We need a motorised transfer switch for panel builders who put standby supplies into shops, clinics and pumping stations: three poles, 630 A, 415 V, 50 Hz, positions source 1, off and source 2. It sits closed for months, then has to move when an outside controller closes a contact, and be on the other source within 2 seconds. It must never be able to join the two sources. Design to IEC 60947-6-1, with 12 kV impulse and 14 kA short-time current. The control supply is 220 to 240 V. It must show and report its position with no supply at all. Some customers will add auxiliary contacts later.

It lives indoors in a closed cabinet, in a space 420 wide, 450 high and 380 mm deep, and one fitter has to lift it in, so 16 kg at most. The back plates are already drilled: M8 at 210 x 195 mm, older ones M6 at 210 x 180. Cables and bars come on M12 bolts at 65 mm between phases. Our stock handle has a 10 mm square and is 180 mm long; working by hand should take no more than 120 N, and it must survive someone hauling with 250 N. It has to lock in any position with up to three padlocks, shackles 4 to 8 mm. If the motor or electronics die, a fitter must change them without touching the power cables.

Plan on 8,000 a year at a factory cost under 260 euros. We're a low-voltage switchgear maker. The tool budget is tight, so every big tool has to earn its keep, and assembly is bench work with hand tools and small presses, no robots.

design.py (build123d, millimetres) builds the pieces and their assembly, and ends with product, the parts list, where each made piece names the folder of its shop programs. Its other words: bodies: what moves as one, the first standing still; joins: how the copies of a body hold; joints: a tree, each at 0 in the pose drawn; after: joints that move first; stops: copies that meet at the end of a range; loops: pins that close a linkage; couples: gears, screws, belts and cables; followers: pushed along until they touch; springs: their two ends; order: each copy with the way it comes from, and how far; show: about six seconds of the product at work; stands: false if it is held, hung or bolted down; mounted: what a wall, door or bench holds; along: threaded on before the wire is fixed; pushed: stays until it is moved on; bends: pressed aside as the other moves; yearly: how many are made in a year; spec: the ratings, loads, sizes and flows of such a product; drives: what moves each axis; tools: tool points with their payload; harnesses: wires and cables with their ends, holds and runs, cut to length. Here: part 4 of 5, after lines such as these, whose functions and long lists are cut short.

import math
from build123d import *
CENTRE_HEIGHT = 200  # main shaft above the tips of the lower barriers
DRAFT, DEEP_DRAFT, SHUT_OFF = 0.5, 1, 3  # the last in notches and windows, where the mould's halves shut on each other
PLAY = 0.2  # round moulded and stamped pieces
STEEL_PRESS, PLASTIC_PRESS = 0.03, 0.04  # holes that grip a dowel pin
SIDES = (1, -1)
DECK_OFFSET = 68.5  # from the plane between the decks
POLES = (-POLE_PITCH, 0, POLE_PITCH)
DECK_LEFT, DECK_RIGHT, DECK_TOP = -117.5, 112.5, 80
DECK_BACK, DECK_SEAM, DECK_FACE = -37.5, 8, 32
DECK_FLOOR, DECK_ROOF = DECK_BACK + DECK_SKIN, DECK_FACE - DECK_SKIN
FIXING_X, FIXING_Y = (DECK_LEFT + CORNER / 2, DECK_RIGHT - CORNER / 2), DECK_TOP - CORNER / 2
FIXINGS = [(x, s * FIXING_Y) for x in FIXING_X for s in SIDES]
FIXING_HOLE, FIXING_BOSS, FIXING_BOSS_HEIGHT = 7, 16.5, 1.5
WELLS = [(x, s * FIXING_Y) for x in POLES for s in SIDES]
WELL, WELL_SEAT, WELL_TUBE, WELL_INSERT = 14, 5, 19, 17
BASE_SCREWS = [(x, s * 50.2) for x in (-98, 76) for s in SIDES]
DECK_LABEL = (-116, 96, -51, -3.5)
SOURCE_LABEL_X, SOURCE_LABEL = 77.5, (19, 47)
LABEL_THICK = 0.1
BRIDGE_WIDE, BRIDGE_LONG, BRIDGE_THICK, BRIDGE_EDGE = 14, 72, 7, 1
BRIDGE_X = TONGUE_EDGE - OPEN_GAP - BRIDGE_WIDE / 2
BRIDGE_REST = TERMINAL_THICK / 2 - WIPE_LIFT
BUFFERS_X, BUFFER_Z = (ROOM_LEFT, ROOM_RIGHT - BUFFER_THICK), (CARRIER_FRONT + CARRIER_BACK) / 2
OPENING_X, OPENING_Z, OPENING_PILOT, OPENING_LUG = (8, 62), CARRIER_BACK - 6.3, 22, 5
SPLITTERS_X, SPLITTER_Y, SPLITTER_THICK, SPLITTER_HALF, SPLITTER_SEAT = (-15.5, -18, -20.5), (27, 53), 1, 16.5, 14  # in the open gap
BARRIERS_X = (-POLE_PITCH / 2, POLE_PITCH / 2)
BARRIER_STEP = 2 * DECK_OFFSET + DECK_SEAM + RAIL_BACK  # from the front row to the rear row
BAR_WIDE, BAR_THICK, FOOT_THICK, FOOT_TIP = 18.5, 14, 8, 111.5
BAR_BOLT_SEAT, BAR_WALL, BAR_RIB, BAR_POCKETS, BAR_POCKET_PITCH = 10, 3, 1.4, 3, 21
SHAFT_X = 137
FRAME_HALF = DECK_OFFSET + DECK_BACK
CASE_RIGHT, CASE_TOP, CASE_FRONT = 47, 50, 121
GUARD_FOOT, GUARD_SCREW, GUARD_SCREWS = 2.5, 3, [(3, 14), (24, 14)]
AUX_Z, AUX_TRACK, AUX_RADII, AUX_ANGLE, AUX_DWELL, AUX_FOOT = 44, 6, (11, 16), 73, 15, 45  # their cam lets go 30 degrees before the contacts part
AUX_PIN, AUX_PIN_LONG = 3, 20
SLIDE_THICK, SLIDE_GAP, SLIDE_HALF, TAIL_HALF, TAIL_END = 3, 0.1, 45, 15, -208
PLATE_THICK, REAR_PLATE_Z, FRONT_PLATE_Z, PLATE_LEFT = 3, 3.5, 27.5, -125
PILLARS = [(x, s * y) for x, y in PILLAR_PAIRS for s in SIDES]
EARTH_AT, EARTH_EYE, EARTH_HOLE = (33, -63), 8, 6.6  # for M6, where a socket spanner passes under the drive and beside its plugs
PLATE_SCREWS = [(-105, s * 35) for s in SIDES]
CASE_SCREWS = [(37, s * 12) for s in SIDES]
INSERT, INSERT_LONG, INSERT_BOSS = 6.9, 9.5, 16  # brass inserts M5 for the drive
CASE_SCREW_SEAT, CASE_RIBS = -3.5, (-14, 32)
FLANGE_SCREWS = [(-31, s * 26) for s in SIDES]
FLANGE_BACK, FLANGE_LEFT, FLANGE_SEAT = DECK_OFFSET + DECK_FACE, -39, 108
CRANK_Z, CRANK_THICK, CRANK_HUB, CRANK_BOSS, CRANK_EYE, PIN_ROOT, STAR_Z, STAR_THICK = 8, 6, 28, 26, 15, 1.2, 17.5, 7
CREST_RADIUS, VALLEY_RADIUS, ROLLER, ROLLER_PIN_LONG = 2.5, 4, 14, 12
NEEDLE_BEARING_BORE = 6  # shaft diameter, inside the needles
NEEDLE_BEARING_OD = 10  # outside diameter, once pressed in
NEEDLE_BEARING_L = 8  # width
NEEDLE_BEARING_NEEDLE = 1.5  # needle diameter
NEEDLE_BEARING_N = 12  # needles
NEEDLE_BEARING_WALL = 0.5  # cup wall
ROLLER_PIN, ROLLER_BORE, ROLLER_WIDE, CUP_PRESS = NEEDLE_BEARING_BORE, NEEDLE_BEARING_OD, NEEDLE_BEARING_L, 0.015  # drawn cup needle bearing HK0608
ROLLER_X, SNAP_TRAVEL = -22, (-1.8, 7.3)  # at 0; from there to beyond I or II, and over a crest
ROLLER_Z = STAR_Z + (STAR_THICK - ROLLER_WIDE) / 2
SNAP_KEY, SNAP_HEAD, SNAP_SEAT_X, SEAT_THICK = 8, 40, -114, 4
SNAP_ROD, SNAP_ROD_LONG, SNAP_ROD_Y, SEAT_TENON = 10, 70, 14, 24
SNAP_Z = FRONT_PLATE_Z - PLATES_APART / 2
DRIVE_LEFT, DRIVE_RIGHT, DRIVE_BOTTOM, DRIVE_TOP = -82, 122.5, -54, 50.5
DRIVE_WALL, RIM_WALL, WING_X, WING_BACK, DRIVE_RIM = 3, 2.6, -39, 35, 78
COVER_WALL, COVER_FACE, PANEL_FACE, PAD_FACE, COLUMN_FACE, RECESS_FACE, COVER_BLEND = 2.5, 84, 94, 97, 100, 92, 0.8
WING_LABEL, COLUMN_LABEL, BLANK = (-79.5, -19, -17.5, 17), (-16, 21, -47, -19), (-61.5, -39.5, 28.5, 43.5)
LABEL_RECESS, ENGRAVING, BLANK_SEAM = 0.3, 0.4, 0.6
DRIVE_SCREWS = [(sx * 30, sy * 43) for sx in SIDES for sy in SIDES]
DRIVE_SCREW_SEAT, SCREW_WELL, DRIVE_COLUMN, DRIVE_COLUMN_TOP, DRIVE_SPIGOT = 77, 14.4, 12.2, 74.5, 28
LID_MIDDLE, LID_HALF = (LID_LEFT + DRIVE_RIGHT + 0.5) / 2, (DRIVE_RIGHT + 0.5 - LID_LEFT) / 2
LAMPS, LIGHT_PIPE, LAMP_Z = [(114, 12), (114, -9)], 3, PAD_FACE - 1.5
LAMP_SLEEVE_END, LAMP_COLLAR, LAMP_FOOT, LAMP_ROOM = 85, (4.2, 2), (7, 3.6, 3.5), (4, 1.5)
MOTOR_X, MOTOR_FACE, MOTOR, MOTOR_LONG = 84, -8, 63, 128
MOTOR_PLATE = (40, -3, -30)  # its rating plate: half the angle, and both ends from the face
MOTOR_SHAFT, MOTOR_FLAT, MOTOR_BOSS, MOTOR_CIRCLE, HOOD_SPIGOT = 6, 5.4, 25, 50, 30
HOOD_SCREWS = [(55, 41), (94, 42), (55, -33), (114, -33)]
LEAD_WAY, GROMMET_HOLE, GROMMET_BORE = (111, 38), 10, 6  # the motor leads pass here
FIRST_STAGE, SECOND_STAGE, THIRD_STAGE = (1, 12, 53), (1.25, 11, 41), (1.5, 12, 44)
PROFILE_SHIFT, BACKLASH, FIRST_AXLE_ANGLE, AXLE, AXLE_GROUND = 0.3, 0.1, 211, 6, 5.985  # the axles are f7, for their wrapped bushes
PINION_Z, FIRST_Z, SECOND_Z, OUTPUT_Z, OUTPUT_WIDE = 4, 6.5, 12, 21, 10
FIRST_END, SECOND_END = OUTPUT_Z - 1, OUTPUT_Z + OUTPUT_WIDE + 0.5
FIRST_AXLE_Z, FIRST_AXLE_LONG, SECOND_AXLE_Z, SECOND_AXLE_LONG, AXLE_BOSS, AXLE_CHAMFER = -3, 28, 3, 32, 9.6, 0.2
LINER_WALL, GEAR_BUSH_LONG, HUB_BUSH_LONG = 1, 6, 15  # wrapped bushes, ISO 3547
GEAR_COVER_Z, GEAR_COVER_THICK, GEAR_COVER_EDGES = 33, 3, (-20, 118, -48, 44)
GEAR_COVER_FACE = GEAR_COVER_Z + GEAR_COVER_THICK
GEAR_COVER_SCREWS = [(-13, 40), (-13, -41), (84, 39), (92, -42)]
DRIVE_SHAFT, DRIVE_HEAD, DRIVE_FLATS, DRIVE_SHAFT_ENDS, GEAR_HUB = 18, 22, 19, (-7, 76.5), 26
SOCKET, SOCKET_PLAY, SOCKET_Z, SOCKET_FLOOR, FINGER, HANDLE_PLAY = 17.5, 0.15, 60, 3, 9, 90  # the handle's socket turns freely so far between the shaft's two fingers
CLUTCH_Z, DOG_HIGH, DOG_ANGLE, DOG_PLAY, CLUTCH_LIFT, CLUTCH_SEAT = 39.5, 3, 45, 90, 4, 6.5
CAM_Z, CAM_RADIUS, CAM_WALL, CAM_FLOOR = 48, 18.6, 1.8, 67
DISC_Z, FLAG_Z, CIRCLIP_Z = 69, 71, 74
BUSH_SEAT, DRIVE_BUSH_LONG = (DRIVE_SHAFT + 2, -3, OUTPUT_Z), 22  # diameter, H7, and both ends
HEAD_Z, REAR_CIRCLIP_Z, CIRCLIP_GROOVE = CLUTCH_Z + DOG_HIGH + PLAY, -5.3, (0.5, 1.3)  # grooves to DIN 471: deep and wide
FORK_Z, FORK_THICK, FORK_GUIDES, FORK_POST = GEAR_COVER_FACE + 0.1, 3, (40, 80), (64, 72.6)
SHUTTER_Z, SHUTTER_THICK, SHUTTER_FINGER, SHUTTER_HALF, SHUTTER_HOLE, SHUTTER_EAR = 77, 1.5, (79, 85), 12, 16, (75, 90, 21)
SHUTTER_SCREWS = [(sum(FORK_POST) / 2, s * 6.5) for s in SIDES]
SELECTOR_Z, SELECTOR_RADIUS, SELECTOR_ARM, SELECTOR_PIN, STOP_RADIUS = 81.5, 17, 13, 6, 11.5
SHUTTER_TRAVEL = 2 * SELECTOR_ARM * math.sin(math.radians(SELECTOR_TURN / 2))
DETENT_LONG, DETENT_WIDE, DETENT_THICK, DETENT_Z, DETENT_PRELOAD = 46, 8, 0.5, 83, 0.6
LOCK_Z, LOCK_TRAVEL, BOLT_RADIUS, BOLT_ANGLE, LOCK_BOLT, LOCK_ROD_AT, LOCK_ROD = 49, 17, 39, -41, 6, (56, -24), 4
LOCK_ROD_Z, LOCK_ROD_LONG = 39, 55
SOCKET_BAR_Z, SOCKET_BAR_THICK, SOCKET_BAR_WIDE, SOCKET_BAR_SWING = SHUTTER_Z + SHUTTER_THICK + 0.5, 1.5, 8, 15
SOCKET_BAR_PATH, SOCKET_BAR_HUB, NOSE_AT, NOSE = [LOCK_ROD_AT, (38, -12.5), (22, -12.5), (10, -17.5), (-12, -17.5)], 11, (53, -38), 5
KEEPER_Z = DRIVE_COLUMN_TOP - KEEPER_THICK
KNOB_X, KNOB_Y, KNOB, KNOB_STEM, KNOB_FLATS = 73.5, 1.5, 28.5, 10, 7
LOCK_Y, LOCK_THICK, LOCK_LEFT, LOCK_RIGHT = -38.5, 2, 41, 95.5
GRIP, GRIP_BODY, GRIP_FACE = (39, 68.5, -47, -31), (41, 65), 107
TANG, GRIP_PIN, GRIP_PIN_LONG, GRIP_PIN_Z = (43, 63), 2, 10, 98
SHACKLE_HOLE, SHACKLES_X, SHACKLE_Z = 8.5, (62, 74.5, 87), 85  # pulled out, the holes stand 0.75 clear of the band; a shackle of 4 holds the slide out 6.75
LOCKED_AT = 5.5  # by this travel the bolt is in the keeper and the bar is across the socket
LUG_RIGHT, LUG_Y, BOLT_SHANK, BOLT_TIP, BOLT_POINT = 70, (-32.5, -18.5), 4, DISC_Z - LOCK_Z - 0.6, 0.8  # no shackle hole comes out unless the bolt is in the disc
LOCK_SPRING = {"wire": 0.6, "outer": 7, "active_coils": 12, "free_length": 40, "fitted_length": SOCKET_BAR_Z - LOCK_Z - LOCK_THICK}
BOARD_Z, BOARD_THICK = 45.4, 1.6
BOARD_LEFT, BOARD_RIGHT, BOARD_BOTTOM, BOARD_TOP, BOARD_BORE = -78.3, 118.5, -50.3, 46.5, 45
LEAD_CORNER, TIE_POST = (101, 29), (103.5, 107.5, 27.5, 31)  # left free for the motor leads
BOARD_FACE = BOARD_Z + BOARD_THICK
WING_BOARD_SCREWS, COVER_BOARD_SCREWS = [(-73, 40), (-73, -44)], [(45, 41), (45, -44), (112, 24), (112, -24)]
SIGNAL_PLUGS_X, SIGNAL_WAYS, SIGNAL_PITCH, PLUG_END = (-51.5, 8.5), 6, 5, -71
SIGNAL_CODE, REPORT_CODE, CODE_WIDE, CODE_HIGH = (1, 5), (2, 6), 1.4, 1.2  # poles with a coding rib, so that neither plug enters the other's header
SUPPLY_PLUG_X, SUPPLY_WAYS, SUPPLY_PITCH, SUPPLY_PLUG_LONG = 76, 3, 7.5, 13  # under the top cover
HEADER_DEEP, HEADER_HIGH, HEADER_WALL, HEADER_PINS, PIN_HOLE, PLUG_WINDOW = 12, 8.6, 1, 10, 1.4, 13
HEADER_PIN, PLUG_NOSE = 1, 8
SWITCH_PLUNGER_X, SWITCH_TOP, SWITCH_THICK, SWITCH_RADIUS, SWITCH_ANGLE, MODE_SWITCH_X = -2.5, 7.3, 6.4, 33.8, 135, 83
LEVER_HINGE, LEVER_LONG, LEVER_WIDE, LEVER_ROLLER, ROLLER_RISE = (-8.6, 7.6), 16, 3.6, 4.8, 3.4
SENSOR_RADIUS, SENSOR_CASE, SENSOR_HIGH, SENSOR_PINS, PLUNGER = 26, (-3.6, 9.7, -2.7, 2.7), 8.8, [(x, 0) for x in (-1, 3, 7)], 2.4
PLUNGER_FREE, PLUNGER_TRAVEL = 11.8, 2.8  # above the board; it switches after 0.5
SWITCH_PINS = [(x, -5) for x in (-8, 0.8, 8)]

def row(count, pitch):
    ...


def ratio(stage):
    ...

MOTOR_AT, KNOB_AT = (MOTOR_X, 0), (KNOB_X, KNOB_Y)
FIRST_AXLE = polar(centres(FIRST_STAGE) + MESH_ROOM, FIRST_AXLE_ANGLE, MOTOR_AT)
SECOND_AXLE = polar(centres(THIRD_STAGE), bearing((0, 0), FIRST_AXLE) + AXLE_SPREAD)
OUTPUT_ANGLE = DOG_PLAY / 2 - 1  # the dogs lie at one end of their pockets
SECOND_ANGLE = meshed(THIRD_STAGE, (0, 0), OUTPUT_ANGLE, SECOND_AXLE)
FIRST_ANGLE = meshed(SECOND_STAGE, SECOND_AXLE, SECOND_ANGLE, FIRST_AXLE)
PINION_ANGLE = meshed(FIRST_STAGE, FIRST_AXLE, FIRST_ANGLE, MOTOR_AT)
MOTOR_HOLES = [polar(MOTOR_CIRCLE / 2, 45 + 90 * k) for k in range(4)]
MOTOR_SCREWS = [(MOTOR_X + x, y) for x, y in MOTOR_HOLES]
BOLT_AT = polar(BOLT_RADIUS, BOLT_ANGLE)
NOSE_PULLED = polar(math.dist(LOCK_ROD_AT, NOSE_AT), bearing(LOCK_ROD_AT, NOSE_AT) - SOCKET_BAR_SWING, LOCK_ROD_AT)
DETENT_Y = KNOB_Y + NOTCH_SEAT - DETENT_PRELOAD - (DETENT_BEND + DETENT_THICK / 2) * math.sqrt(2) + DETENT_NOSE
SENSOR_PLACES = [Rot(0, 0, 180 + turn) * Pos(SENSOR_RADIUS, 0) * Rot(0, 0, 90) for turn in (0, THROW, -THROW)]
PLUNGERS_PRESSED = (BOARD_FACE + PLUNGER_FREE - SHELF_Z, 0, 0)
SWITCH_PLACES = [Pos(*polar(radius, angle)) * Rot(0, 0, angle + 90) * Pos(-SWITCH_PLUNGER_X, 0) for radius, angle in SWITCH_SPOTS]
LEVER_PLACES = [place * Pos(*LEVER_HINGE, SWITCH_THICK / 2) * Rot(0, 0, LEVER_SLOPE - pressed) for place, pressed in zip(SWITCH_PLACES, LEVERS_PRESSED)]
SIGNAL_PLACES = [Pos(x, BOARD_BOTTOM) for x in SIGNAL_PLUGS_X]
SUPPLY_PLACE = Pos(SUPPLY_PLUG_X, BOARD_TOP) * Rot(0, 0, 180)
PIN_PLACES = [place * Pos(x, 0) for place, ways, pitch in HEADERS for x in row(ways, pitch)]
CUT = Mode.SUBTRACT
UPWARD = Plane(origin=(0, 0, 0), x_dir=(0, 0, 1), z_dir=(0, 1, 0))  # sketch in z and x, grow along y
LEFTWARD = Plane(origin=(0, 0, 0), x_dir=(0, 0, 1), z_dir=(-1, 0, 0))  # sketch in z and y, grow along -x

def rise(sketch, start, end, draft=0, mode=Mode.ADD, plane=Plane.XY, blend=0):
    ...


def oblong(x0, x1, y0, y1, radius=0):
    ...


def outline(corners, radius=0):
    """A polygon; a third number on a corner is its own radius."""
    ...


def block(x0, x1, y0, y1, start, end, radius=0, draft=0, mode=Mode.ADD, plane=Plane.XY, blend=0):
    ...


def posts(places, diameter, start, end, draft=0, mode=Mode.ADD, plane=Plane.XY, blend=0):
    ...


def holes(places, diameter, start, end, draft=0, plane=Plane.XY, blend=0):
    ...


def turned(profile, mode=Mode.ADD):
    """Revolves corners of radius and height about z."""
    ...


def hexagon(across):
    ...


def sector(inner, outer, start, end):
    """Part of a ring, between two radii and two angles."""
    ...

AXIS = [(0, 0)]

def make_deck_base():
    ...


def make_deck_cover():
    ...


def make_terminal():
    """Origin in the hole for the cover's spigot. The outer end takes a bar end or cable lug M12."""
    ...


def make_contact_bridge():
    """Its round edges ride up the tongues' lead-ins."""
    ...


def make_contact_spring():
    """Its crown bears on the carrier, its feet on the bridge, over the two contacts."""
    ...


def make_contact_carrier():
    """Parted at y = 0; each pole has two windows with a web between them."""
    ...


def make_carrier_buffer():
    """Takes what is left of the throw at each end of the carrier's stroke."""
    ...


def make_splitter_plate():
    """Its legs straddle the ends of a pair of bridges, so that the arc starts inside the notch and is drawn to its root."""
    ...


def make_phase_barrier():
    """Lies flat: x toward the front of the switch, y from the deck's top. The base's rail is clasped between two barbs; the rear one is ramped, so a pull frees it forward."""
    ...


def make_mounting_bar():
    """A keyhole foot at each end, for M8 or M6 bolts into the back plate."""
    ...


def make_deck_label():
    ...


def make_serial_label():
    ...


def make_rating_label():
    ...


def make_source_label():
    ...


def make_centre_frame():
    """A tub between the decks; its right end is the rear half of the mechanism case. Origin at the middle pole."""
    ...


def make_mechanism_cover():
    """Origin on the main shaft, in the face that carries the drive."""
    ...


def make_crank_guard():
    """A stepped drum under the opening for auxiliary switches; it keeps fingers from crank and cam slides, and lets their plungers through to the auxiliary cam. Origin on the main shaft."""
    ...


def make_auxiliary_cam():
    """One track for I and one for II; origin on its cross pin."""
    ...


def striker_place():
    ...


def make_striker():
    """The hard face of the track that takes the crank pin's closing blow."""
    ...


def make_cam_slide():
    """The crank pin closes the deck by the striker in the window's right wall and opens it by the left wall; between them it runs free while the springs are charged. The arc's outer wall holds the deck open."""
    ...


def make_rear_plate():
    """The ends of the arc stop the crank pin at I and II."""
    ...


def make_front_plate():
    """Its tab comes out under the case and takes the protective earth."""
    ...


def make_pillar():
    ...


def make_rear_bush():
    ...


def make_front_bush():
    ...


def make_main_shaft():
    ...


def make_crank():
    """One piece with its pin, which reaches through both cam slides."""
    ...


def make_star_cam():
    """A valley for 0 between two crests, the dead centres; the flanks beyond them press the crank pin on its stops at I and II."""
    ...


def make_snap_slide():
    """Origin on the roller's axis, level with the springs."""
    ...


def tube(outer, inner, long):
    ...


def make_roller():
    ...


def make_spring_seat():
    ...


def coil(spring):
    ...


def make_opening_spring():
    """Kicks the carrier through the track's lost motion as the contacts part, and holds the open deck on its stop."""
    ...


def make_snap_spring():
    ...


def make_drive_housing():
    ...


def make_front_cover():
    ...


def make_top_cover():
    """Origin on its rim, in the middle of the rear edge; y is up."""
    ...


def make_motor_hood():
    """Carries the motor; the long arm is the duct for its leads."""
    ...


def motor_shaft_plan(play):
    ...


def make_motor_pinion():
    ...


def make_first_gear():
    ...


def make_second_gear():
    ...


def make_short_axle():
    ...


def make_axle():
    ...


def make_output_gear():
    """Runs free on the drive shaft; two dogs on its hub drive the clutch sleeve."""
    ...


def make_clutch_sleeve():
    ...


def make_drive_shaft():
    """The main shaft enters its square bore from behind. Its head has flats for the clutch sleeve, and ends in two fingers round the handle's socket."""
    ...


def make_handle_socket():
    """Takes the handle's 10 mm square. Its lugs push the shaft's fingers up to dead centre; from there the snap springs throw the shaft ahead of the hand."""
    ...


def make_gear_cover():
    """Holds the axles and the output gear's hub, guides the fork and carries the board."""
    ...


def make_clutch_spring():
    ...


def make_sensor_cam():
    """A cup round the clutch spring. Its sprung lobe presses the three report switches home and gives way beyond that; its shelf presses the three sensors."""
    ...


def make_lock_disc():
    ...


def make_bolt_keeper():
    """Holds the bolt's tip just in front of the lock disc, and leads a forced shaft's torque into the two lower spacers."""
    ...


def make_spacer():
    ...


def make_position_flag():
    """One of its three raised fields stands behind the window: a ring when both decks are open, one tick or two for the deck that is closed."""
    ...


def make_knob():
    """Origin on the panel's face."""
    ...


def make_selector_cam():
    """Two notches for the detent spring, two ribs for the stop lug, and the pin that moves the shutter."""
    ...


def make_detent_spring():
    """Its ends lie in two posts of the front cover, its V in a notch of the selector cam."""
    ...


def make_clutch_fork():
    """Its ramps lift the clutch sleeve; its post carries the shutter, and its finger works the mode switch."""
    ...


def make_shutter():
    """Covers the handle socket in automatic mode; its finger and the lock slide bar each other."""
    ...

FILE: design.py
def lock_slide_plan():
    """Along the slide's travel and x. Three holes for padlock shackles of 4 to 8 mm come out with it."""
    front, flush, seat, finger, bend = COLUMN_FACE + 3 - LOCK_Z, PAD_FACE - LOCK_Z, RECESS_FACE - LOCK_Z, SHUTTER_Z - LOCK_Z, 2 * LOCK_THICK
    with BuildSketch() as plan:
        with BuildLine():
            Polyline((flush, LOCK_RIGHT), (bend + 2, LOCK_RIGHT), (bend + 2, LUG_RIGHT), (bend, LUG_RIGHT), (bend, LOCK_LEFT), (seat, LOCK_LEFT), (seat, TANG[0]), (front, TANG[0]),
                     (front, TANG[1]), (seat, TANG[1]), (seat, GRIP_BODY[1] + 0.3), (front, GRIP_BODY[1] + 0.3))
            RadiusArc((front, GRIP_BODY[1] + 0.3), (flush, LOCK_RIGHT), -80)
        make_face()
        with Locations([(SHACKLE_Z - LOCK_Z, x) for x in SHACKLES_X]):
            Circle(SHACKLE_HOLE / 2, mode=CUT)
        with Locations((GRIP_PIN_Z - LOCK_Z, sum(TANG) / 2)):
            Circle(GRIP_PIN / 2 + 0.05, mode=CUT)
        add(oblong(finger - 0.4, finger + SHUTTER_THICK + 0.25, SHUTTER_FINGER[0] - SHUTTER_TRAVEL - 0.4, SHUTTER_FINGER[1] + 0.4), mode=CUT)
        add(oblong(finger - LOCK_TRAVEL, finger, SHUTTER_FINGER[0] - SHUTTER_TRAVEL - 0.4, SHUTTER_FINGER[1] - SHUTTER_TRAVEL + 1.2), mode=CUT)
        # The slot's slanted start swings the socket bar, its straight run holds it there
        level = SOCKET_BAR_Z + SOCKET_BAR_THICK / 2 - LOCK_Z
        along, across = SOCKET_BAR_THICK / 2 + 0.1, NOSE / 2 + PLAY
        path = [(level + 0.4, NOSE_AT[0]), (level, NOSE_AT[0]), (level - LOCKED_AT, NOSE_PULLED[0]), (level - LOCK_TRAVEL - 1, NOSE_PULLED[0])]
        front_wall, rear_wall = ([(u + s * along, x - s * across) for u, x in path] for s in SIDES)
        ends = [(front_wall[0][0] + 0.6, NOSE_AT[0] + s * across) for s in SIDES], [(rear_wall[3][0], NOSE_PULLED[0] - s * across) for s in SIDES]
        add(outline([*ends[0], *front_wall[1:3], *ends[1], *rear_wall[2:0:-1]], 0.6), mode=CUT)
    return plan.sketch


def lock_lug_plan():
    """Carries the bolt and runs on the guide rod."""
    root, left, (low, high) = LOCK_Y + 2 * LOCK_THICK, BOLT_AT[0] - 6.5, LUG_Y
    with BuildSketch() as plan:
        add(outline([(LOCK_LEFT, root, 0), (LUG_RIGHT, root, 0), (LUG_RIGHT, high), (left, high, 6.5), (left, low, 6.5), (LOCK_LEFT, low, 1)], 2))
        with Locations(BOLT_AT):
            Circle(BOLT_SHANK / 2, mode=CUT)
        with Locations(LOCK_ROD_AT):
            Circle((LOCK_ROD + PLAY) / 2, mode=CUT)
    return plan.sketch


def make_lock_slide():
    """Origin on the main shaft, behind its bent lug."""
    bend = 2 * LOCK_THICK
    with BuildPart() as slide:
        rise(lock_slide_plan(), LOCK_Y, LOCK_Y + LOCK_THICK, plane=UPWARD)
        with BuildSketch(Plane.YZ.offset(LOCK_LEFT)):
            with Locations((LOCK_Y + bend, bend)):
                Circle(bend)
                Circle(bend - LOCK_THICK, mode=CUT)
                Rectangle(bend, bend, align=Align.MAX, mode=Mode.INTERSECT)
        extrude(amount=LUG_RIGHT - LOCK_LEFT)
        rise(lock_lug_plan(), 0, LOCK_THICK)
    return slide.part


def make_lock_bolt():
    radius = LOCK_BOLT / 2
    with BuildPart() as bolt:
        turned([(0, -0.8), (2.8, -0.8), (2.8, 0), (BOLT_SHANK / 2, 0), (BOLT_SHANK / 2, LOCK_THICK), (radius, LOCK_THICK), (radius, BOLT_TIP - BOLT_POINT), (radius - BOLT_POINT, BOLT_TIP), (0, BOLT_TIP)])
    return bolt.part


def make_socket_bar():
    """Turns on the lock rod. The pulled slide swings it over the handle socket: no handle goes in while padlocked, and no padlock while the handle is in."""
    (x, y), (nose_x, nose_y) = LOCK_ROD_AT, NOSE_AT
    with BuildPart() as bar:
        with BuildSketch():
            with BuildLine():
                FilletPolyline(SOCKET_BAR_PATH, radius=SOCKET_BAR_WIDE)
            trace(line_width=SOCKET_BAR_WIDE)
            Polygon((x - 4.5, y), (nose_x - 1.5, nose_y), (nose_x + 1.5, nose_y), (x + 4.5, y), align=None)
            for centre, diameter in ((LOCK_ROD_AT, SOCKET_BAR_HUB), (NOSE_AT, NOSE), (SOCKET_BAR_PATH[-1], SOCKET_BAR_WIDE)):
                with Locations(centre):
                    Circle(diameter / 2)
            with Locations(LOCK_ROD_AT):
                Circle((LOCK_ROD + PLAY) / 2, mode=CUT)
        extrude(amount=SOCKET_BAR_THICK, dir=(0, 0, 1))
    return bar.part


def make_lock_spring():
    return coil(LOCK_SPRING)


def grip_pin_hole():
    """Entered from below, through a tapered mouth; open above, for a punch."""
    place, half = [(GRIP_PIN_Z - RECESS_FACE, 0)], GRIP_PIN_LONG / 2
    with BuildPart() as hole:
        posts(place, GRIP_PIN, -half, half + 2, plane=UPWARD)
        posts(place, GRIP_PIN + 0.1, -half, -40, -DEEP_DRAFT, plane=UPWARD)
    return hole.part


def make_lock_grip():
    """Origin behind the tang's middle."""
    x, y, high = sum(TANG) / 2, LOCK_Y + LOCK_THICK / 2, GRIP_FACE - RECESS_FACE
    with BuildPart() as grip:
        block(GRIP[0] - x, GRIP[1] - x, GRIP[2] - y, GRIP[3] - y, high - 3, high, 1.5, DRAFT, blend=0.7)
        block(GRIP_BODY[0] - x, GRIP_BODY[1] - x, GRIP[2] - y + 0.6, GRIP[3] - y - 0.3, high - 3, 0, 1, DRAFT)
        # Slot for the tang, coring and pin hole
        block(TANG[0] - x - 0.1, TANG[1] - x + 0.1, -LOCK_THICK / 2 - 0.1, LOCK_THICK / 2 + 0.1, 0, high - 2.2, draft=DRAFT, mode=CUT)
        for s in SIDES:
            for low, top in ((GRIP[2] - y + 2.5, -2.7), (2.5, GRIP[3] - y - 1.8)):
                block(s * 2, s * 10.2, low, top, 0, high - 1.8, 0.6, DRAFT, CUT)
        add(grip_pin_hole(), mode=CUT)
    return grip.part


# ---- Drive: control
def make_light_pipe():
    """Pressed in from behind on four crush ribs, up to its collar; its forked foot stands on the board, astride the lamp."""
    collar, foot = LAMP_SLEEVE_END - LAMP_Z, BOARD_FACE + PLAY / 2 - LAMP_Z
    (wide, thick, high), (gap, roof) = LAMP_FOOT, LAMP_ROOM
    with BuildPart() as pipe:
        posts(AXIS, LIGHT_PIPE - 0.1, 0, foot + high)
        chamfer(pipe.edges().sort_by(Axis.Z)[-1], 0.25)
        # Ribs, collar and foot
        with BuildSketch(Plane.XY.offset(-1)):
            with PolarLocations(0, 2, angular_range=180):
                Rectangle(2 * LIGHT_PIPE, 0.5)
            Circle((LIGHT_PIPE + 0.09) / 2, mode=Mode.INTERSECT)
        extrude(amount=-3.5)
        posts(AXIS, LAMP_COLLAR[0], collar, collar - LAMP_COLLAR[1])
        block(-wide / 2, wide / 2, -thick / 2, thick / 2, foot, foot + high, 0.8)
        block(-gap / 2, gap / 2, -thick, thick, foot, foot + roof, mode=CUT)
    return pipe.part


def board_plan():
    corner_x, corner_y = LEAD_CORNER
    with BuildSketch() as plan:
        add(outline([(BOARD_LEFT, BOARD_BOTTOM), (BOARD_RIGHT, BOARD_BOTTOM), (BOARD_RIGHT, corner_y), (corner_x, corner_y), (corner_x, BOARD_TOP), (BOARD_LEFT, BOARD_TOP)], 1.5))
        for x, y in DRIVE_SCREWS:
            add(oblong(x - 6, x + 6, y - math.copysign(6, y), 1.5 * y, 5), mode=CUT)
        Circle(BOARD_BORE / 2, mode=CUT)  # round the clutch
        add(oblong(FORK_POST[0] - SHUTTER_TRAVEL - 1, MODE_SWITCH_X - SWITCH_TOP - 0.1, -12, 12, 1), mode=CUT)
        with Locations(LOCK_ROD_AT):
            Circle(LOCK_ROD / 2 + 0.5, mode=CUT)
    return plan.sketch


def make_control_board():
    pins = [place * Pos(x, y) for place in SWITCH_PLACES for x, y in SWITCH_PINS]
    pins += [place * Pos(x, y) for place in SENSOR_PLACES for x, y in SENSOR_PINS]
    pins += [place * Pos(0, HEADER_PINS) for place in PIN_PLACES]
    with BuildPart() as board:
        rise(board_plan(), 0, BOARD_THICK)
        holes(WING_BOARD_SCREWS + COVER_BOARD_SCREWS, 3.2, 0, BOARD_THICK)
        holes([(pin.position.X, pin.position.Y) for pin in pins], PIN_HOLE, 0, BOARD_THICK)
    return board.part


# ---- Bought parts
def make_motor():
    with BuildPart() as motor:
        posts(AXIS, MOTOR, 0, -MOTOR_LONG)
        fillet(motor.edges().group_by(Axis.Z)[0], 1)
        posts(AXIS, MOTOR_BOSS, 0, 2)
        rise(sector(MOTOR / 2 - 1, MOTOR / 2 + LABEL_THICK, -MOTOR_PLATE[0], MOTOR_PLATE[0]), *MOTOR_PLATE[1:])
        holes(MOTOR_HOLES, 5, 0, -9)
        holes(AXIS, MOTOR_SHAFT + 0.06, 2, -20)
    return motor.part


def make_motor_shaft():
    with BuildPart() as shaft:
        posts(AXIS, MOTOR_SHAFT, -19.9, PINION_Z - MOTOR_FACE)
        rise(motor_shaft_plan(0), PINION_Z - MOTOR_FACE, SECOND_Z - MOTOR_FACE)
    return shaft.part


def switch_case():
    middle = SWITCH_THICK / 2
    with BuildPart() as case:
        block(-9.9, 9.9, -2.9, SWITCH_TOP, 0, SWITCH_THICK, 0.4)
        holes([(-4.75, 0), (4.75, 0)], 2.35, 0, SWITCH_THICK)
        holes([(middle, SWITCH_PLUNGER_X)], 2.9, SWITCH_TOP, SWITCH_TOP - 2.8, plane=UPWARD)
        posts([LEVER_HINGE], 2.4, 0, SWITCH_THICK)
        holes([LEVER_HINGE], 2.6, middle - LEVER_WIDE / 2 - 0.1, middle + LEVER_WIDE / 2 + 0.1)
        holes([LEVER_HINGE], 1.3, 0, SWITCH_THICK)
        for x, y in SWITCH_PINS:
            block(x - 0.45, x + 0.45, y - 0.45, -2.9, middle - 0.45, middle + 0.45)
            block(x - 0.45, x + 0.45, y - 0.45, y + 0.45, -3, middle)
    return case.part


def switch_lever(roller):
    """With the plunger under it; origin on its hinge."""
    half = LEVER_WIDE / 2
    with BuildPart() as lever:
        posts(AXIS, 1.2, -half - 1, half + 1)
        block(0, LEVER_LONG, -0.15, 0.15, -half, half)
        posts([(0, SWITCH_PLUNGER_X - LEVER_HINGE[0])], 2, 0, -2.5, plane=UPWARD)
        if roller:
            for s in SIDES:
                block(LEVER_LONG - 1, LEVER_LONG + 1, -0.15, ROLLER_RISE + 0.75, s * (half - 0.3), s * half)
            posts([(LEVER_LONG, ROLLER_RISE)], LEVER_ROLLER, 0.3 - half, half - 0.3)
    return lever.part


def sensor_case():
    """Origin on the board, under the plunger."""
    with BuildPart() as case:
        block(*SENSOR_CASE, 0, SENSOR_HIGH, 0.4)
        holes(AXIS, PLUNGER + 0.1, SENSOR_HIGH, 1.5)
        for x, y in SENSOR_PINS:
            block(x - 0.45, x + 0.45, y - 0.45, y + 0.45, -3, 0)
    return case.part


def sensor_plunger():
    """Origin at its tip."""
    with BuildPart() as plunger:
        posts(AXIS, PLUNGER, -7, 0, blend=1)
    return plunger.part


def make_needle_bearing_cup():
    with BuildPart() as cup:
        Cylinder(NEEDLE_BEARING_OD / 2, NEEDLE_BEARING_L)
        fillet(cup.edges().filter_by(GeomType.CIRCLE), 0.8 * NEEDLE_BEARING_WALL)  # drawn and rolled over
        Cylinder(NEEDLE_BEARING_OD / 2 - NEEDLE_BEARING_WALL, NEEDLE_BEARING_L - 2 * NEEDLE_BEARING_WALL, mode=Mode.SUBTRACT)
        Cylinder(NEEDLE_BEARING_BORE / 2 + 0.2 * NEEDLE_BEARING_NEEDLE, NEEDLE_BEARING_L, mode=Mode.SUBTRACT)  # the lips keep the cage in
    return Pos(0, 0, NEEDLE_BEARING_L / 2) * cup.part


def make_needle_bearing_needles():
    middle, room = (NEEDLE_BEARING_BORE + NEEDLE_BEARING_NEEDLE) / 2, NEEDLE_BEARING_L - 2 * NEEDLE_BEARING_WALL
    with BuildPart() as needles:
        Cylinder(middle + 0.25 * NEEDLE_BEARING_NEEDLE, room - 0.2)  # the cage
        Cylinder(middle - 0.2 * NEEDLE_BEARING_NEEDLE, room, mode=Mode.SUBTRACT)
        with PolarLocations(middle, NEEDLE_BEARING_N):
            Cylinder(NEEDLE_BEARING_NEEDLE / 2 - 0.01, room - 0.4 * NEEDLE_BEARING_NEEDLE - 0.6)
    return Pos(0, 0, NEEDLE_BEARING_L / 2) * needles.part


def make_header_pin():
    """Bent from square wire; origin on the board, under the socket's mouth."""
    with BuildPart() as pin:
        with BuildSketch(Plane.YZ):
            with BuildLine():
                FilletPolyline((1, HEADER_HIGH / 2), (HEADER_PINS, HEADER_HIGH / 2), (HEADER_PINS, -3.5), radius=HEADER_PIN)
            trace(line_width=HEADER_PIN)
        extrude(amount=HEADER_PIN / 2, both=True)
    return pin.part


def header(ways, pitch, code=()):
    """A right-angle socket on the board; origin under the middle of its mouth."""
    half = ways * pitch / 2
    with BuildPart() as socket:
        block(-half - HEADER_WALL, half + HEADER_WALL, 0, HEADER_DEEP, 0, HEADER_HIGH)
        block(-half, half, 0, PLUG_NOSE, 1.02, HEADER_HIGH - 1.02, mode=CUT)
        for x in row(ways, pitch):
            pin_way(x, HEADER_DEEP)
            block(x - HEADER_PIN, x + HEADER_PIN, HEADER_PINS - HEADER_PIN, HEADER_DEEP, 0, HEADER_HIGH / 2 + HEADER_PIN, mode=CUT)
        coding(row(ways, pitch), code, 0, Mode.ADD)
    return socket.part


def coding(poles, code, play, mode):
    """The header's ribs, or the plug's grooves for them."""
    for x in (poles[pole - 1] for pole in code):
        block(x - CODE_WIDE / 2 - play, x + CODE_WIDE / 2 + play, 0, PLUG_NOSE, HEADER_HIGH - HEADER_WALL - CODE_HIGH - play, HEADER_HIGH, mode=mode)


def pin_way(x, end):
    half = (HEADER_PIN - PLASTIC_PRESS) / 2
    block(x - half, x + half, 0.5, end, HEADER_HIGH / 2 - half, HEADER_HIGH / 2 + half, mode=CUT)


def plug(ways, pitch, long, code=(), angled=False):
    """Straight, its wires enter at the end; angled, from behind."""
    half, poles = ways * pitch / 2, row(ways, pitch)
    with BuildPart() as body:
        block(-half, half, 0, PLUG_NOSE, 1, HEADER_HIGH - 1)
        block(-half, half, -long, 0, 0.5, 12)
        block(-half, half, -long, 0.8 - long, 12, 12.6)
        block(-half, half, 1 - long, 7 - long, 0, 1.1, mode=CUT)  # finger grip
        for x in poles:  # contacts and wire entries
            pin_way(x, PLUG_NOSE)
            block(x - 1.6, x + 1.6, *((3 - long, 7 - long, 0, 8) if angled else (-long, 7 - long, 1.8, 5.8)), mode=CUT)
        holes([(6 if angled else 9, x) for x in poles], 3.6, -long, 2 - long, plane=UPWARD)  # clamp screws
        coding(poles, code, PLAY, CUT)
    return body.part


def cross_recess(wide, top):
    for a, b in ((wide / 2, wide / 9), (wide / 9, wide / 2)):
        block(-a, a, -b, b, top, top * 0.45, mode=CUT)


def pan_screw(diameter, long, head, high, point):
    radius = diameter / 2
    tip = [(0.1 * diameter, -long), (radius, 0.8 * diameter - long)] if point else [(radius - 0.6, -long), (radius, 0.6 - long)]
    with BuildPart() as screw:
        turned([(0, -long), *tip, (radius, 0), (head / 2, 0), (head / 2, high, 0.45 * high), (0, high)])
        cross_recess(0.5 * head, high)
    return screw.part


def tapping_screw(diameter, long):
    return pan_screw(diameter, long, 1.9 * diameter, 0.83 * diameter, True)


def make_drive_screw():
    with BuildPart() as screw:
        turned([(0, -90), (1.9, -90), (2.5, -89.4), (2.5, 0), (4.25, 0), (4.25, 4.5), (3.85, 5), (0, 5)])
        rise(hexagon(4), 5, 2.25, mode=CUT)
    return screw.part


def hex_bolt(long):
    """M6."""
    with BuildPart() as bolt:
        turned([(0, -long), (2.4, -long), (3, 0.6 - long), (3, 0), (0, 0)])
        rise(hexagon(10), 0, 4)
    return bolt.part


def make_flange_nut():
    with BuildPart() as nut:
        rise(hexagon(10), 0, 6)
        posts(AXIS, 30.3, 0, 6, 60, Mode.INTERSECT)
        turned([(0, 0), (7.1, 0), (7.1, 1.1), (4.9, 2), (0, 2)])
        holes(AXIS, 6, 0, 6)
    return nut.part


def dowel(diameter, long):
    with BuildPart() as pin:
        posts(AXIS, diameter, 0, long)
        chamfer(pin.edges().filter_by(GeomType.CIRCLE), diameter / 10)
    return pin.part


def ground_pin(diameter, long):
    with BuildPart() as pin:
        posts(AXIS, diameter, 0, long)
        chamfer(pin.edges().filter_by(GeomType.CIRCLE), AXLE_CHAMFER)
    return pin.part


def spring_pin(diameter, long):
    """Drawn as fitted; free, it is 0.4 larger."""
    with BuildPart() as pin:
        add(dowel(diameter, long))
        holes(AXIS, 0.6 * diameter, 0, long)
        block(0, diameter, -0.12, 0.12, 0, long, mode=CUT)
    return pin.part


def make_drive_bush():  # sold oversize, and drawn as pressed in
    with BuildPart() as bush:
        turned([(9, 1), (13, 1), (13, 0), (10, 0), (10, 1.8 - DRIVE_BUSH_LONG), (9.6, 1 - DRIVE_BUSH_LONG), (9, 1 - DRIVE_BUSH_LONG)])
    return bush.part


def wrapped_bush(shaft, long):
    """Sold oversize, it takes its size from the seat."""
    return tube(shaft + 2 * LINER_WALL + 0.04, shaft + 0.04, long)


def circlip(shaft, back, lug):
    """DIN 471; back and lug are the ring's radial sizes."""
    floor = shaft / 2 - CIRCLIP_GROOVE[0]
    with BuildPart() as ring:
        with BuildSketch():
            with Locations((0, 0.5)):
                Circle(floor + back - 0.5)
            add(oblong(-5.8, 5.8, -floor - lug, -5))
            Circle(floor + lug, mode=Mode.INTERSECT)
            Circle(floor, mode=CUT)
            add(oblong(-1.8, 1.8, -floor - lug, 0), mode=CUT)
            with Locations([(s * 3.8, -floor - 1.3) for s in SIDES]):
                Circle(1, mode=CUT)
        extrude(amount=CIRCLIP_GROOVE[1] - 0.1)
    return ring.part


def make_grommet():
    """Pushed in from behind, over its tapered lip."""
    bore, waist, panel, flange, lip = GROMMET_BORE / 2, GROMMET_HOLE / 2, DRIVE_WALL / 2, 1.5, 0.7
    with BuildPart() as grommet:
        turned([(bore, -panel - flange, 0.5), (waist + flange, -panel - flange, 1), (waist + flange, -panel), (waist, -panel), (waist, panel), (waist + lip, panel),
                (waist - lip, panel + 2), (bore, panel + 2, 0.5)])
    return grommet.part


def make_insert():  # drawn without the knurl that bites into its hole
    with BuildPart() as insert:
        turned([(2.5, 0), (INSERT / 2, 0), (INSERT / 2, -INSERT_LONG), (2.5, -INSERT_LONG)])
    return insert.part


# ---- Assembly
FLIP, HALF_TURN = Rot(180, 0, 0), Rot(0, 0, 180)
CENTRE = Pos(0, 0, CENTRE_HEIGHT) * Rot(90, 0, 0)
FACES = (Location(), FLIP)
DECKS = [CENTRE * face * Pos(0, 0, DECK_OFFSET) for face in FACES]  # source I in front, source II behind
MECHANISM = CENTRE * Pos(SHAFT_X, 0, 0)
DRIVE = MECHANISM * Pos(0, 0, CASE_FRONT)
ON_BOARD = DRIVE * Pos(0, 0, BOARD_FACE)

BAR_BACK = -DECK_OFFSET - DECK_FACE - FIXING_BOSS_HEIGHT - BAR_THICK
BRIDGES = [deck * Pos(x + BRIDGE_X, 0) * face * Pos(0, 0, BRIDGE_REST) for deck in DECKS for x in POLES for face in FACES]
GEAR_BUSHES = [DRIVE * Pos(*axle, z) for axle, start, end in ((FIRST_AXLE, FIRST_Z, FIRST_END), (SECOND_AXLE, SECOND_Z, SECOND_END)) for z in (start, end - GEAR_BUSH_LONG)]
PLUNGERS = [ON_BOARD * place * Pos(0, 0, PLUNGER_FREE - pressed) for place, pressed in zip(SENSOR_PLACES, PLUNGERS_PRESSED)]


def middle_of(box, z):
    return Pos((box[0] + box[1]) / 2, (box[2] + box[3]) / 2, z)


if __name__ == "__main__":
    base, cover, carrier, terminal = make_deck_base(), make_deck_cover(), make_contact_carrier(), make_terminal()
    bridge, leaf, splitter, barrier = make_contact_bridge(), make_contact_spring(), make_splitter_plate(), make_phase_barrier()
    bar, cam_slide, pillar, light_pipe = make_mounting_bar(), make_cam_slide(), make_pillar(), make_light_pipe()
    spacer, snap_spring, opening_spring, buffer = make_spacer(), make_snap_spring(), make_opening_spring(), make_carrier_buffer()
    long_screw, frame_screw, small_screw = tapping_screw(4.8, 25), tapping_screw(4.8, 19), tapping_screw(2.9, 9.5)
    deck_screw, guard_screw, header_pin = tapping_screw(4.8, 32), pan_screw(GUARD_SCREW, 6, 5.6, 2.4, False), make_header_pin()
    guide_screw, motor_screw, drive_screw = tapping_screw(2.9, 6.5), pan_screw(5, 10, 9.5, 3.7, False), make_drive_screw()
    foot_bolt, flange_nut, insert, washer = hex_bolt(50), make_flange_nut(), make_insert(), tube(9, 3.2, 0.8)
    spring_rod, microswitch, roller_lever = dowel(SNAP_ROD, SNAP_ROD_LONG), switch_case(), switch_lever(roller=True)
    striker, gear_bush, sensor, plunger = make_striker(), wrapped_bush(AXLE, GEAR_BUSH_LONG), sensor_case(), sensor_plunger()
    assembly = Compound(children=[
        CENTRE * make_centre_frame(),  # Centre frame-1
        *[deck * base for deck in DECKS],  # Deck base
        *[deck * cover for deck in DECKS],  # Deck cover
        *[deck * carrier for deck in DECKS],  # Contact carrier
        *[deck * face * Pos(x, FIXING_Y) * terminal for deck in DECKS for x in POLES for face in FACES],  # Terminal
        *[place * bridge for place in BRIDGES],  # Contact bridge
        *[place * Pos(0, 0, BRIDGE_THICK) * leaf for place in BRIDGES],  # Contact spring
        *[deck * Pos(OPENING_X[1], 0, OPENING_Z) * LEFTWARD.location * opening_spring for deck in DECKS],  # Opening spring
        *[deck * Pos(x, 0, BUFFER_Z) * Plane.YZ.location * buffer for deck in DECKS for x in BUFFERS_X],  # Carrier buffer
        *[deck * face * Pos(x + u, SPLITTER_Y[0]) * Plane.YZ.location * FACES[(j + k) % 2] * splitter for deck in DECKS for x in POLES for j, face in enumerate(FACES) for k, u in enumerate(SPLITTERS_X)],  # Splitter plate
        *[deck * Pos(x, y, DECK_FLOOR) * frame_screw for deck in DECKS for x, y in BASE_SCREWS],  # Base screw
        *[deck * Pos(x, y, WELL_SEAT) * deck_screw for deck in DECKS for x, y in WELLS],  # Deck screw
        *[DECKS[0] * turn * Pos(x, DECK_TOP, -z) * LEFTWARD.location * barrier for z in (0, BARRIER_STEP) for turn in (Location(), HALF_TURN) for x in BARRIERS_X],  # Phase barrier
        *[CENTRE * Pos(x, 0, BAR_BACK) * bar for x in FIXING_X],  # Mounting bar
        *[CENTRE * Pos(x, y, BAR_BACK + BAR_BOLT_SEAT) * Rot(180, 0, 30) * foot_bolt for x, y in FIXINGS],  # Foot bolt
        *[CENTRE * Pos(x, y, -DECK_OFFSET) * flange_nut for x, y in FIXINGS],  # Flange nut
        DECKS[0] * middle_of(DECK_LABEL, DECK_FACE) * make_deck_label(),  # Deck label-1
        CENTRE * Pos(SOURCE_LABEL_X, DECK_TOP, FRAME_HALF) * Rot(-90 - DRAFT, 0, 0) * Pos(0, SOURCE_LABEL[1] / 2 + 1.5) * make_source_label(),  # Source label-1
        *[MECHANISM * face * Pos(0, 0, SLIDE_GAP) * cam_slide for face in FACES],  # Cam slide
        *[MECHANISM * face * Pos(0, 0, SLIDE_GAP) * striker_place() * striker for face in FACES],  # Striker
        MECHANISM * Pos(0, 0, REAR_PLATE_Z) * make_rear_plate(),  # Rear plate-1
        MECHANISM * Pos(0, 0, FRONT_PLATE_Z) * make_front_plate(),  # Front plate-1
        MECHANISM * Pos(*EARTH_AT, FRONT_PLATE_Z) * FLIP * hex_bolt(16),  # Earth bolt-1
        MECHANISM * Pos(*EARTH_AT, FRONT_PLATE_Z + PLATE_THICK) * flange_nut,  # Earth nut-1
        *[MECHANISM * Pos(x, y, SNAP_Z) * pillar for x, y in PILLARS],  # Pillar
        MECHANISM * Pos(0, 0, REAR_PLATE_Z + PLATE_THICK) * make_rear_bush(),  # Rear bush-1
        MECHANISM * Pos(0, 0, FRONT_PLATE_Z) * FLIP * make_front_bush(),  # Front bush-1
        MECHANISM * make_main_shaft(),  # Main shaft-1
        MECHANISM * Pos(0, 0, CRANK_Z) * make_crank(),  # Crank-1
        MECHANISM * Pos(0, 0, STAR_Z) * make_star_cam(),  # Star cam-1
        MECHANISM * Pos(ROLLER_X, 0, SNAP_Z) * make_snap_slide(),  # Snap slide-1
        MECHANISM * Pos(ROLLER_X, 0, ROLLER_Z) * make_roller(),  # Roller-1
        MECHANISM * Pos(ROLLER_X, 0, ROLLER_Z) * make_needle_bearing_cup(),  # Needle bearing cup-1
        MECHANISM * Pos(ROLLER_X, 0, ROLLER_Z) * make_needle_bearing_needles(),  # Needle bearing needles-1
        MECHANISM * Pos(ROLLER_X, 0, ROLLER_Z + (ROLLER_WIDE - ROLLER_PIN_LONG) / 2) * ground_pin(ROLLER_PIN, ROLLER_PIN_LONG),  # Roller pin-1
        *[MECHANISM * Pos(ROLLER_X - SNAP_HEAD + 12, s * SNAP_ROD_Y, SNAP_Z) * LEFTWARD.location * spring_rod for s in SIDES],  # Guide rod
        *[MECHANISM * Pos(ROLLER_X - SNAP_HEAD, s * SNAP_ROD_Y, SNAP_Z) * LEFTWARD.location * snap_spring for s in SIDES],  # Snap spring
        MECHANISM * Pos(SNAP_SEAT_X, 0, SNAP_Z) * LEFTWARD.location * make_spring_seat(),  # Spring seat-1
        *[MECHANISM * Pos(x, y, REAR_PLATE_Z + PLATE_THICK) * frame_screw for x, y in PLATE_SCREWS],  # Plate screw
        MECHANISM * make_crank_guard(),  # Crank guard-1
        *[MECHANISM * Pos(x, y, FRONT_PLATE_Z + PLATE_THICK + GUARD_FOOT) * guard_screw for x, y in GUARD_SCREWS],  # Guard screw
        MECHANISM * Pos(0, 0, AUX_Z) * make_auxiliary_cam(),  # Auxiliary cam-1
        MECHANISM * Pos(0, -AUX_PIN_LONG / 2, AUX_Z) * UPWARD.location * spring_pin(AUX_PIN, AUX_PIN_LONG),  # Cam pin-1
        DRIVE * make_mechanism_cover(),  # Mechanism cover-1
        *[MECHANISM * Pos(x, y, CASE_SCREW_SEAT) * FLIP * long_screw for x, y in CASE_SCREWS],  # Case screw
        *[MECHANISM * Pos(x, y, FLANGE_SEAT) * frame_screw for x, y in FLANGE_SCREWS],  # Flange screw
        *[DRIVE * Pos(x, y) * insert for x, y in DRIVE_SCREWS],  # Insert
        DRIVE * make_drive_housing(),  # Drive housing-1
        DRIVE * make_front_cover(),  # Front cover-1
        DRIVE * Pos(LID_MIDDLE, DRIVE_TOP, DRIVE_RIM) * Rot(-DRAFT, 0, 0) * Pos(0, 0, -DRIVE_RIM) * make_top_cover(),  # Top cover-1
        *[DRIVE * Pos(x, y, DRIVE_SCREW_SEAT) * drive_screw for x, y in DRIVE_SCREWS],  # Drive screw
        *[DRIVE * Pos(x, y) * spacer for x, y in DRIVE_SCREWS],  # Spacer
        DRIVE * middle_of(WING_LABEL, COVER_FACE - LABEL_RECESS) * make_serial_label(),  # Serial label-1
        DRIVE * middle_of(COLUMN_LABEL, COLUMN_FACE - LABEL_RECESS) * make_rating_label(),  # Rating label-1
        DRIVE * make_motor_hood(),  # Motor hood-1
        DRIVE * Pos(*MOTOR_AT, MOTOR_FACE) * make_motor(),  # Motor-1
        DRIVE * Pos(*MOTOR_AT, MOTOR_FACE) * Rot(0, 0, PINION_ANGLE) * make_motor_shaft(),  # Motor shaft-1
        *[DRIVE * Pos(x, y, MOTOR_FACE + 3) * motor_screw for x, y in MOTOR_SCREWS],  # Motor screw
        *[DRIVE * Pos(x, y, DRIVE_WALL) * small_screw for x, y in HOOD_SCREWS],  # Hood screw
        DRIVE * Pos(*MOTOR_AT, PINION_Z) * Rot(0, 0, PINION_ANGLE) * make_motor_pinion(),  # Motor pinion-1
        DRIVE * Pos(*FIRST_AXLE, FIRST_Z) * Rot(0, 0, FIRST_ANGLE) * make_first_gear(),  # First gear-1
        DRIVE * Pos(*SECOND_AXLE, SECOND_Z) * Rot(0, 0, SECOND_ANGLE) * make_second_gear(),  # Second gear-1
        DRIVE * Pos(0, 0, OUTPUT_Z) * Rot(0, 0, OUTPUT_ANGLE) * make_output_gear(),  # Output gear-1
        *[place * gear_bush for place in GEAR_BUSHES],  # Gear bush
        DRIVE * Pos(0, 0, OUTPUT_Z) * wrapped_bush(DRIVE_SHAFT, HUB_BUSH_LONG),  # Hub bush-1
        DRIVE * Pos(*FIRST_AXLE, FIRST_AXLE_Z) * make_short_axle(),  # Short axle-1
        DRIVE * Pos(*SECOND_AXLE, SECOND_AXLE_Z) * make_axle(),  # Axle-1
        DRIVE * Pos(*LEAD_WAY, DRIVE_WALL / 2) * make_grommet(),  # Grommet-1
        DRIVE * Pos(0, 0, BUSH_SEAT[1]) * FLIP * make_drive_bush(),  # Drive bush-1
        DRIVE * make_drive_shaft(),  # Drive shaft-1
        DRIVE * Pos(0, 0, REAR_CIRCLIP_Z) * circlip(DRIVE_SHAFT, 2.4, 3.9),  # Rear circlip-1
        DRIVE * Pos(0, 0, SOCKET_Z) * make_handle_socket(),  # Handle socket-1
        DRIVE * Pos(0, 0, GEAR_COVER_Z) * make_gear_cover(),  # Gear cover-1
        *[DRIVE * Pos(x, y, GEAR_COVER_FACE) * small_screw for x, y in GEAR_COVER_SCREWS],  # Gear cover screw
        DRIVE * Pos(0, 0, CLUTCH_Z) * make_clutch_sleeve(),  # Clutch sleeve-1
        DRIVE * Pos(0, 0, CLUTCH_Z + CLUTCH_SEAT) * make_clutch_spring(),  # Clutch spring-1
        DRIVE * Pos(0, 0, CAM_Z) * make_sensor_cam(),  # Sensor cam-1
        DRIVE * Pos(0, 0, DISC_Z) * make_lock_disc(),  # Lock disc-1
        DRIVE * Pos(0, 0, FLAG_Z) * make_position_flag(),  # Position flag-1
        DRIVE * Pos(0, 0, CIRCLIP_Z) * circlip(DRIVE_HEAD, 2.8, 4.2),  # Circlip-1
        DRIVE * Pos(0, 0, KEEPER_Z) * make_bolt_keeper(),  # Bolt keeper-1
        DRIVE * Pos(0, 0, FORK_Z) * make_clutch_fork(),  # Clutch fork-1
        *[DRIVE * Pos(x, 0, FORK_Z + FORK_THICK + PLAY) * washer for x in FORK_GUIDES],  # Guide washer
        *[DRIVE * Pos(x, 0, FORK_Z + FORK_THICK + PLAY + 0.8) * guide_screw for x in FORK_GUIDES],  # Guide screw
        DRIVE * Pos(0, 0, SHUTTER_Z) * make_shutter(),  # Shutter-1
        *[DRIVE * Pos(x, y, SHUTTER_Z + SHUTTER_THICK) * small_screw for x, y in SHUTTER_SCREWS],  # Shutter screw
        DRIVE * Pos(*KNOB_AT, PANEL_FACE) * make_knob(),  # Knob-1
        DRIVE * Pos(*KNOB_AT, SELECTOR_Z) * make_selector_cam(),  # Selector cam-1
        DRIVE * Pos(*KNOB_AT, SELECTOR_Z + 3) * FLIP * small_screw,  # Knob screw-1
        DRIVE * Pos(KNOB_X, DETENT_Y, DETENT_Z) * make_detent_spring(),  # Detent spring-1
        DRIVE * Pos(0, 0, LOCK_Z) * make_lock_slide(),  # Lock slide-1
        DRIVE * Pos(*BOLT_AT, LOCK_Z) * make_lock_bolt(),  # Lock bolt-1
        DRIVE * Pos(*LOCK_ROD_AT, LOCK_ROD_Z) * dowel(LOCK_ROD, LOCK_ROD_LONG),  # Lock rod-1
        DRIVE * Pos(*LOCK_ROD_AT, LOCK_Z + LOCK_THICK) * make_lock_spring(),  # Lock spring-1
        DRIVE * Pos(0, 0, SOCKET_BAR_Z) * make_socket_bar(),  # Socket bar-1
        DRIVE * Pos(sum(TANG) / 2, LOCK_Y + LOCK_THICK / 2, RECESS_FACE) * make_lock_grip(),  # Lock grip-1
        DRIVE * Pos(sum(TANG) / 2, LOCK_Y + (LOCK_THICK - GRIP_PIN_LONG) / 2, GRIP_PIN_Z) * UPWARD.location * spring_pin(GRIP_PIN, GRIP_PIN_LONG),  # Grip pin-1
        *[DRIVE * Pos(x, y, LAMP_Z) * light_pipe for x, y in LAMPS],  # Light pipe
        DRIVE * Pos(0, 0, BOARD_Z) * make_control_board(),  # Control board-1
        *[ON_BOARD * Pos(x, y) * small_screw for x, y in WING_BOARD_SCREWS + COVER_BOARD_SCREWS],  # Board screw
        *[ON_BOARD * place * microswitch for place in SWITCH_PLACES[:3]],  # Microswitch
        *[ON_BOARD * place * roller_lever for place in LEVER_PLACES[:3]],  # Microswitch lever
        ON_BOARD * SWITCH_PLACES[3] * switch_case(),  # Mode switch-1
        ON_BOARD * LEVER_PLACES[3] * switch_lever(roller=False),  # Mode switch lever-1
        *[ON_BOARD * place * sensor for place in SENSOR_PLACES],  # Sensor switch
        *[place * plunger for place in PLUNGERS],  # Sensor switch plunger
        ON_BOARD * SIGNAL_PLACES[0] * header(SIGNAL_WAYS, SIGNAL_PITCH, SIGNAL_CODE),  # Signal header-1
        ON_BOARD * SIGNAL_PLACES[0] * plug(SIGNAL_WAYS, SIGNAL_PITCH, BOARD_BOTTOM - PLUG_END, SIGNAL_CODE),  # Signal plug-1
        ON_BOARD * SIGNAL_PLACES[1] * header(SIGNAL_WAYS, SIGNAL_PITCH, REPORT_CODE),  # Report header-1
        ON_BOARD * SIGNAL_PLACES[1] * plug(SIGNAL_WAYS, SIGNAL_PITCH, BOARD_BOTTOM - PLUG_END, REPORT_CODE),  # Report plug-1
        ON_BOARD * SUPPLY_PLACE * header(SUPPLY_WAYS, SUPPLY_PITCH),  # Supply header-1
        ON_BOARD * SUPPLY_PLACE * plug(SUPPLY_WAYS, SUPPLY_PITCH, SUPPLY_PLUG_LONG, angled=True),  # Supply plug-1
        *[ON_BOARD * place * header_pin for place in PIN_PLACES],  # Header pin
    ])

# ---- Product
FRONT, REAR, UP, DOWN, LEFT, RIGHT = [0, -1, 0], [0, 1, 0], [0, 0, 1], [0, 0, -1], [-1, 0, 0], [1, 0, 0]
CREAM, BLACK, PALE, FILM = "#ece8d8 plastic", "#1d2729 plastic", "#c3c7c4 plastic", "#1c2833 plastic"
GEAR_RATIO = ratio(FIRST_STAGE) * ratio(SECOND_STAGE) * ratio(THIRD_STAGE)
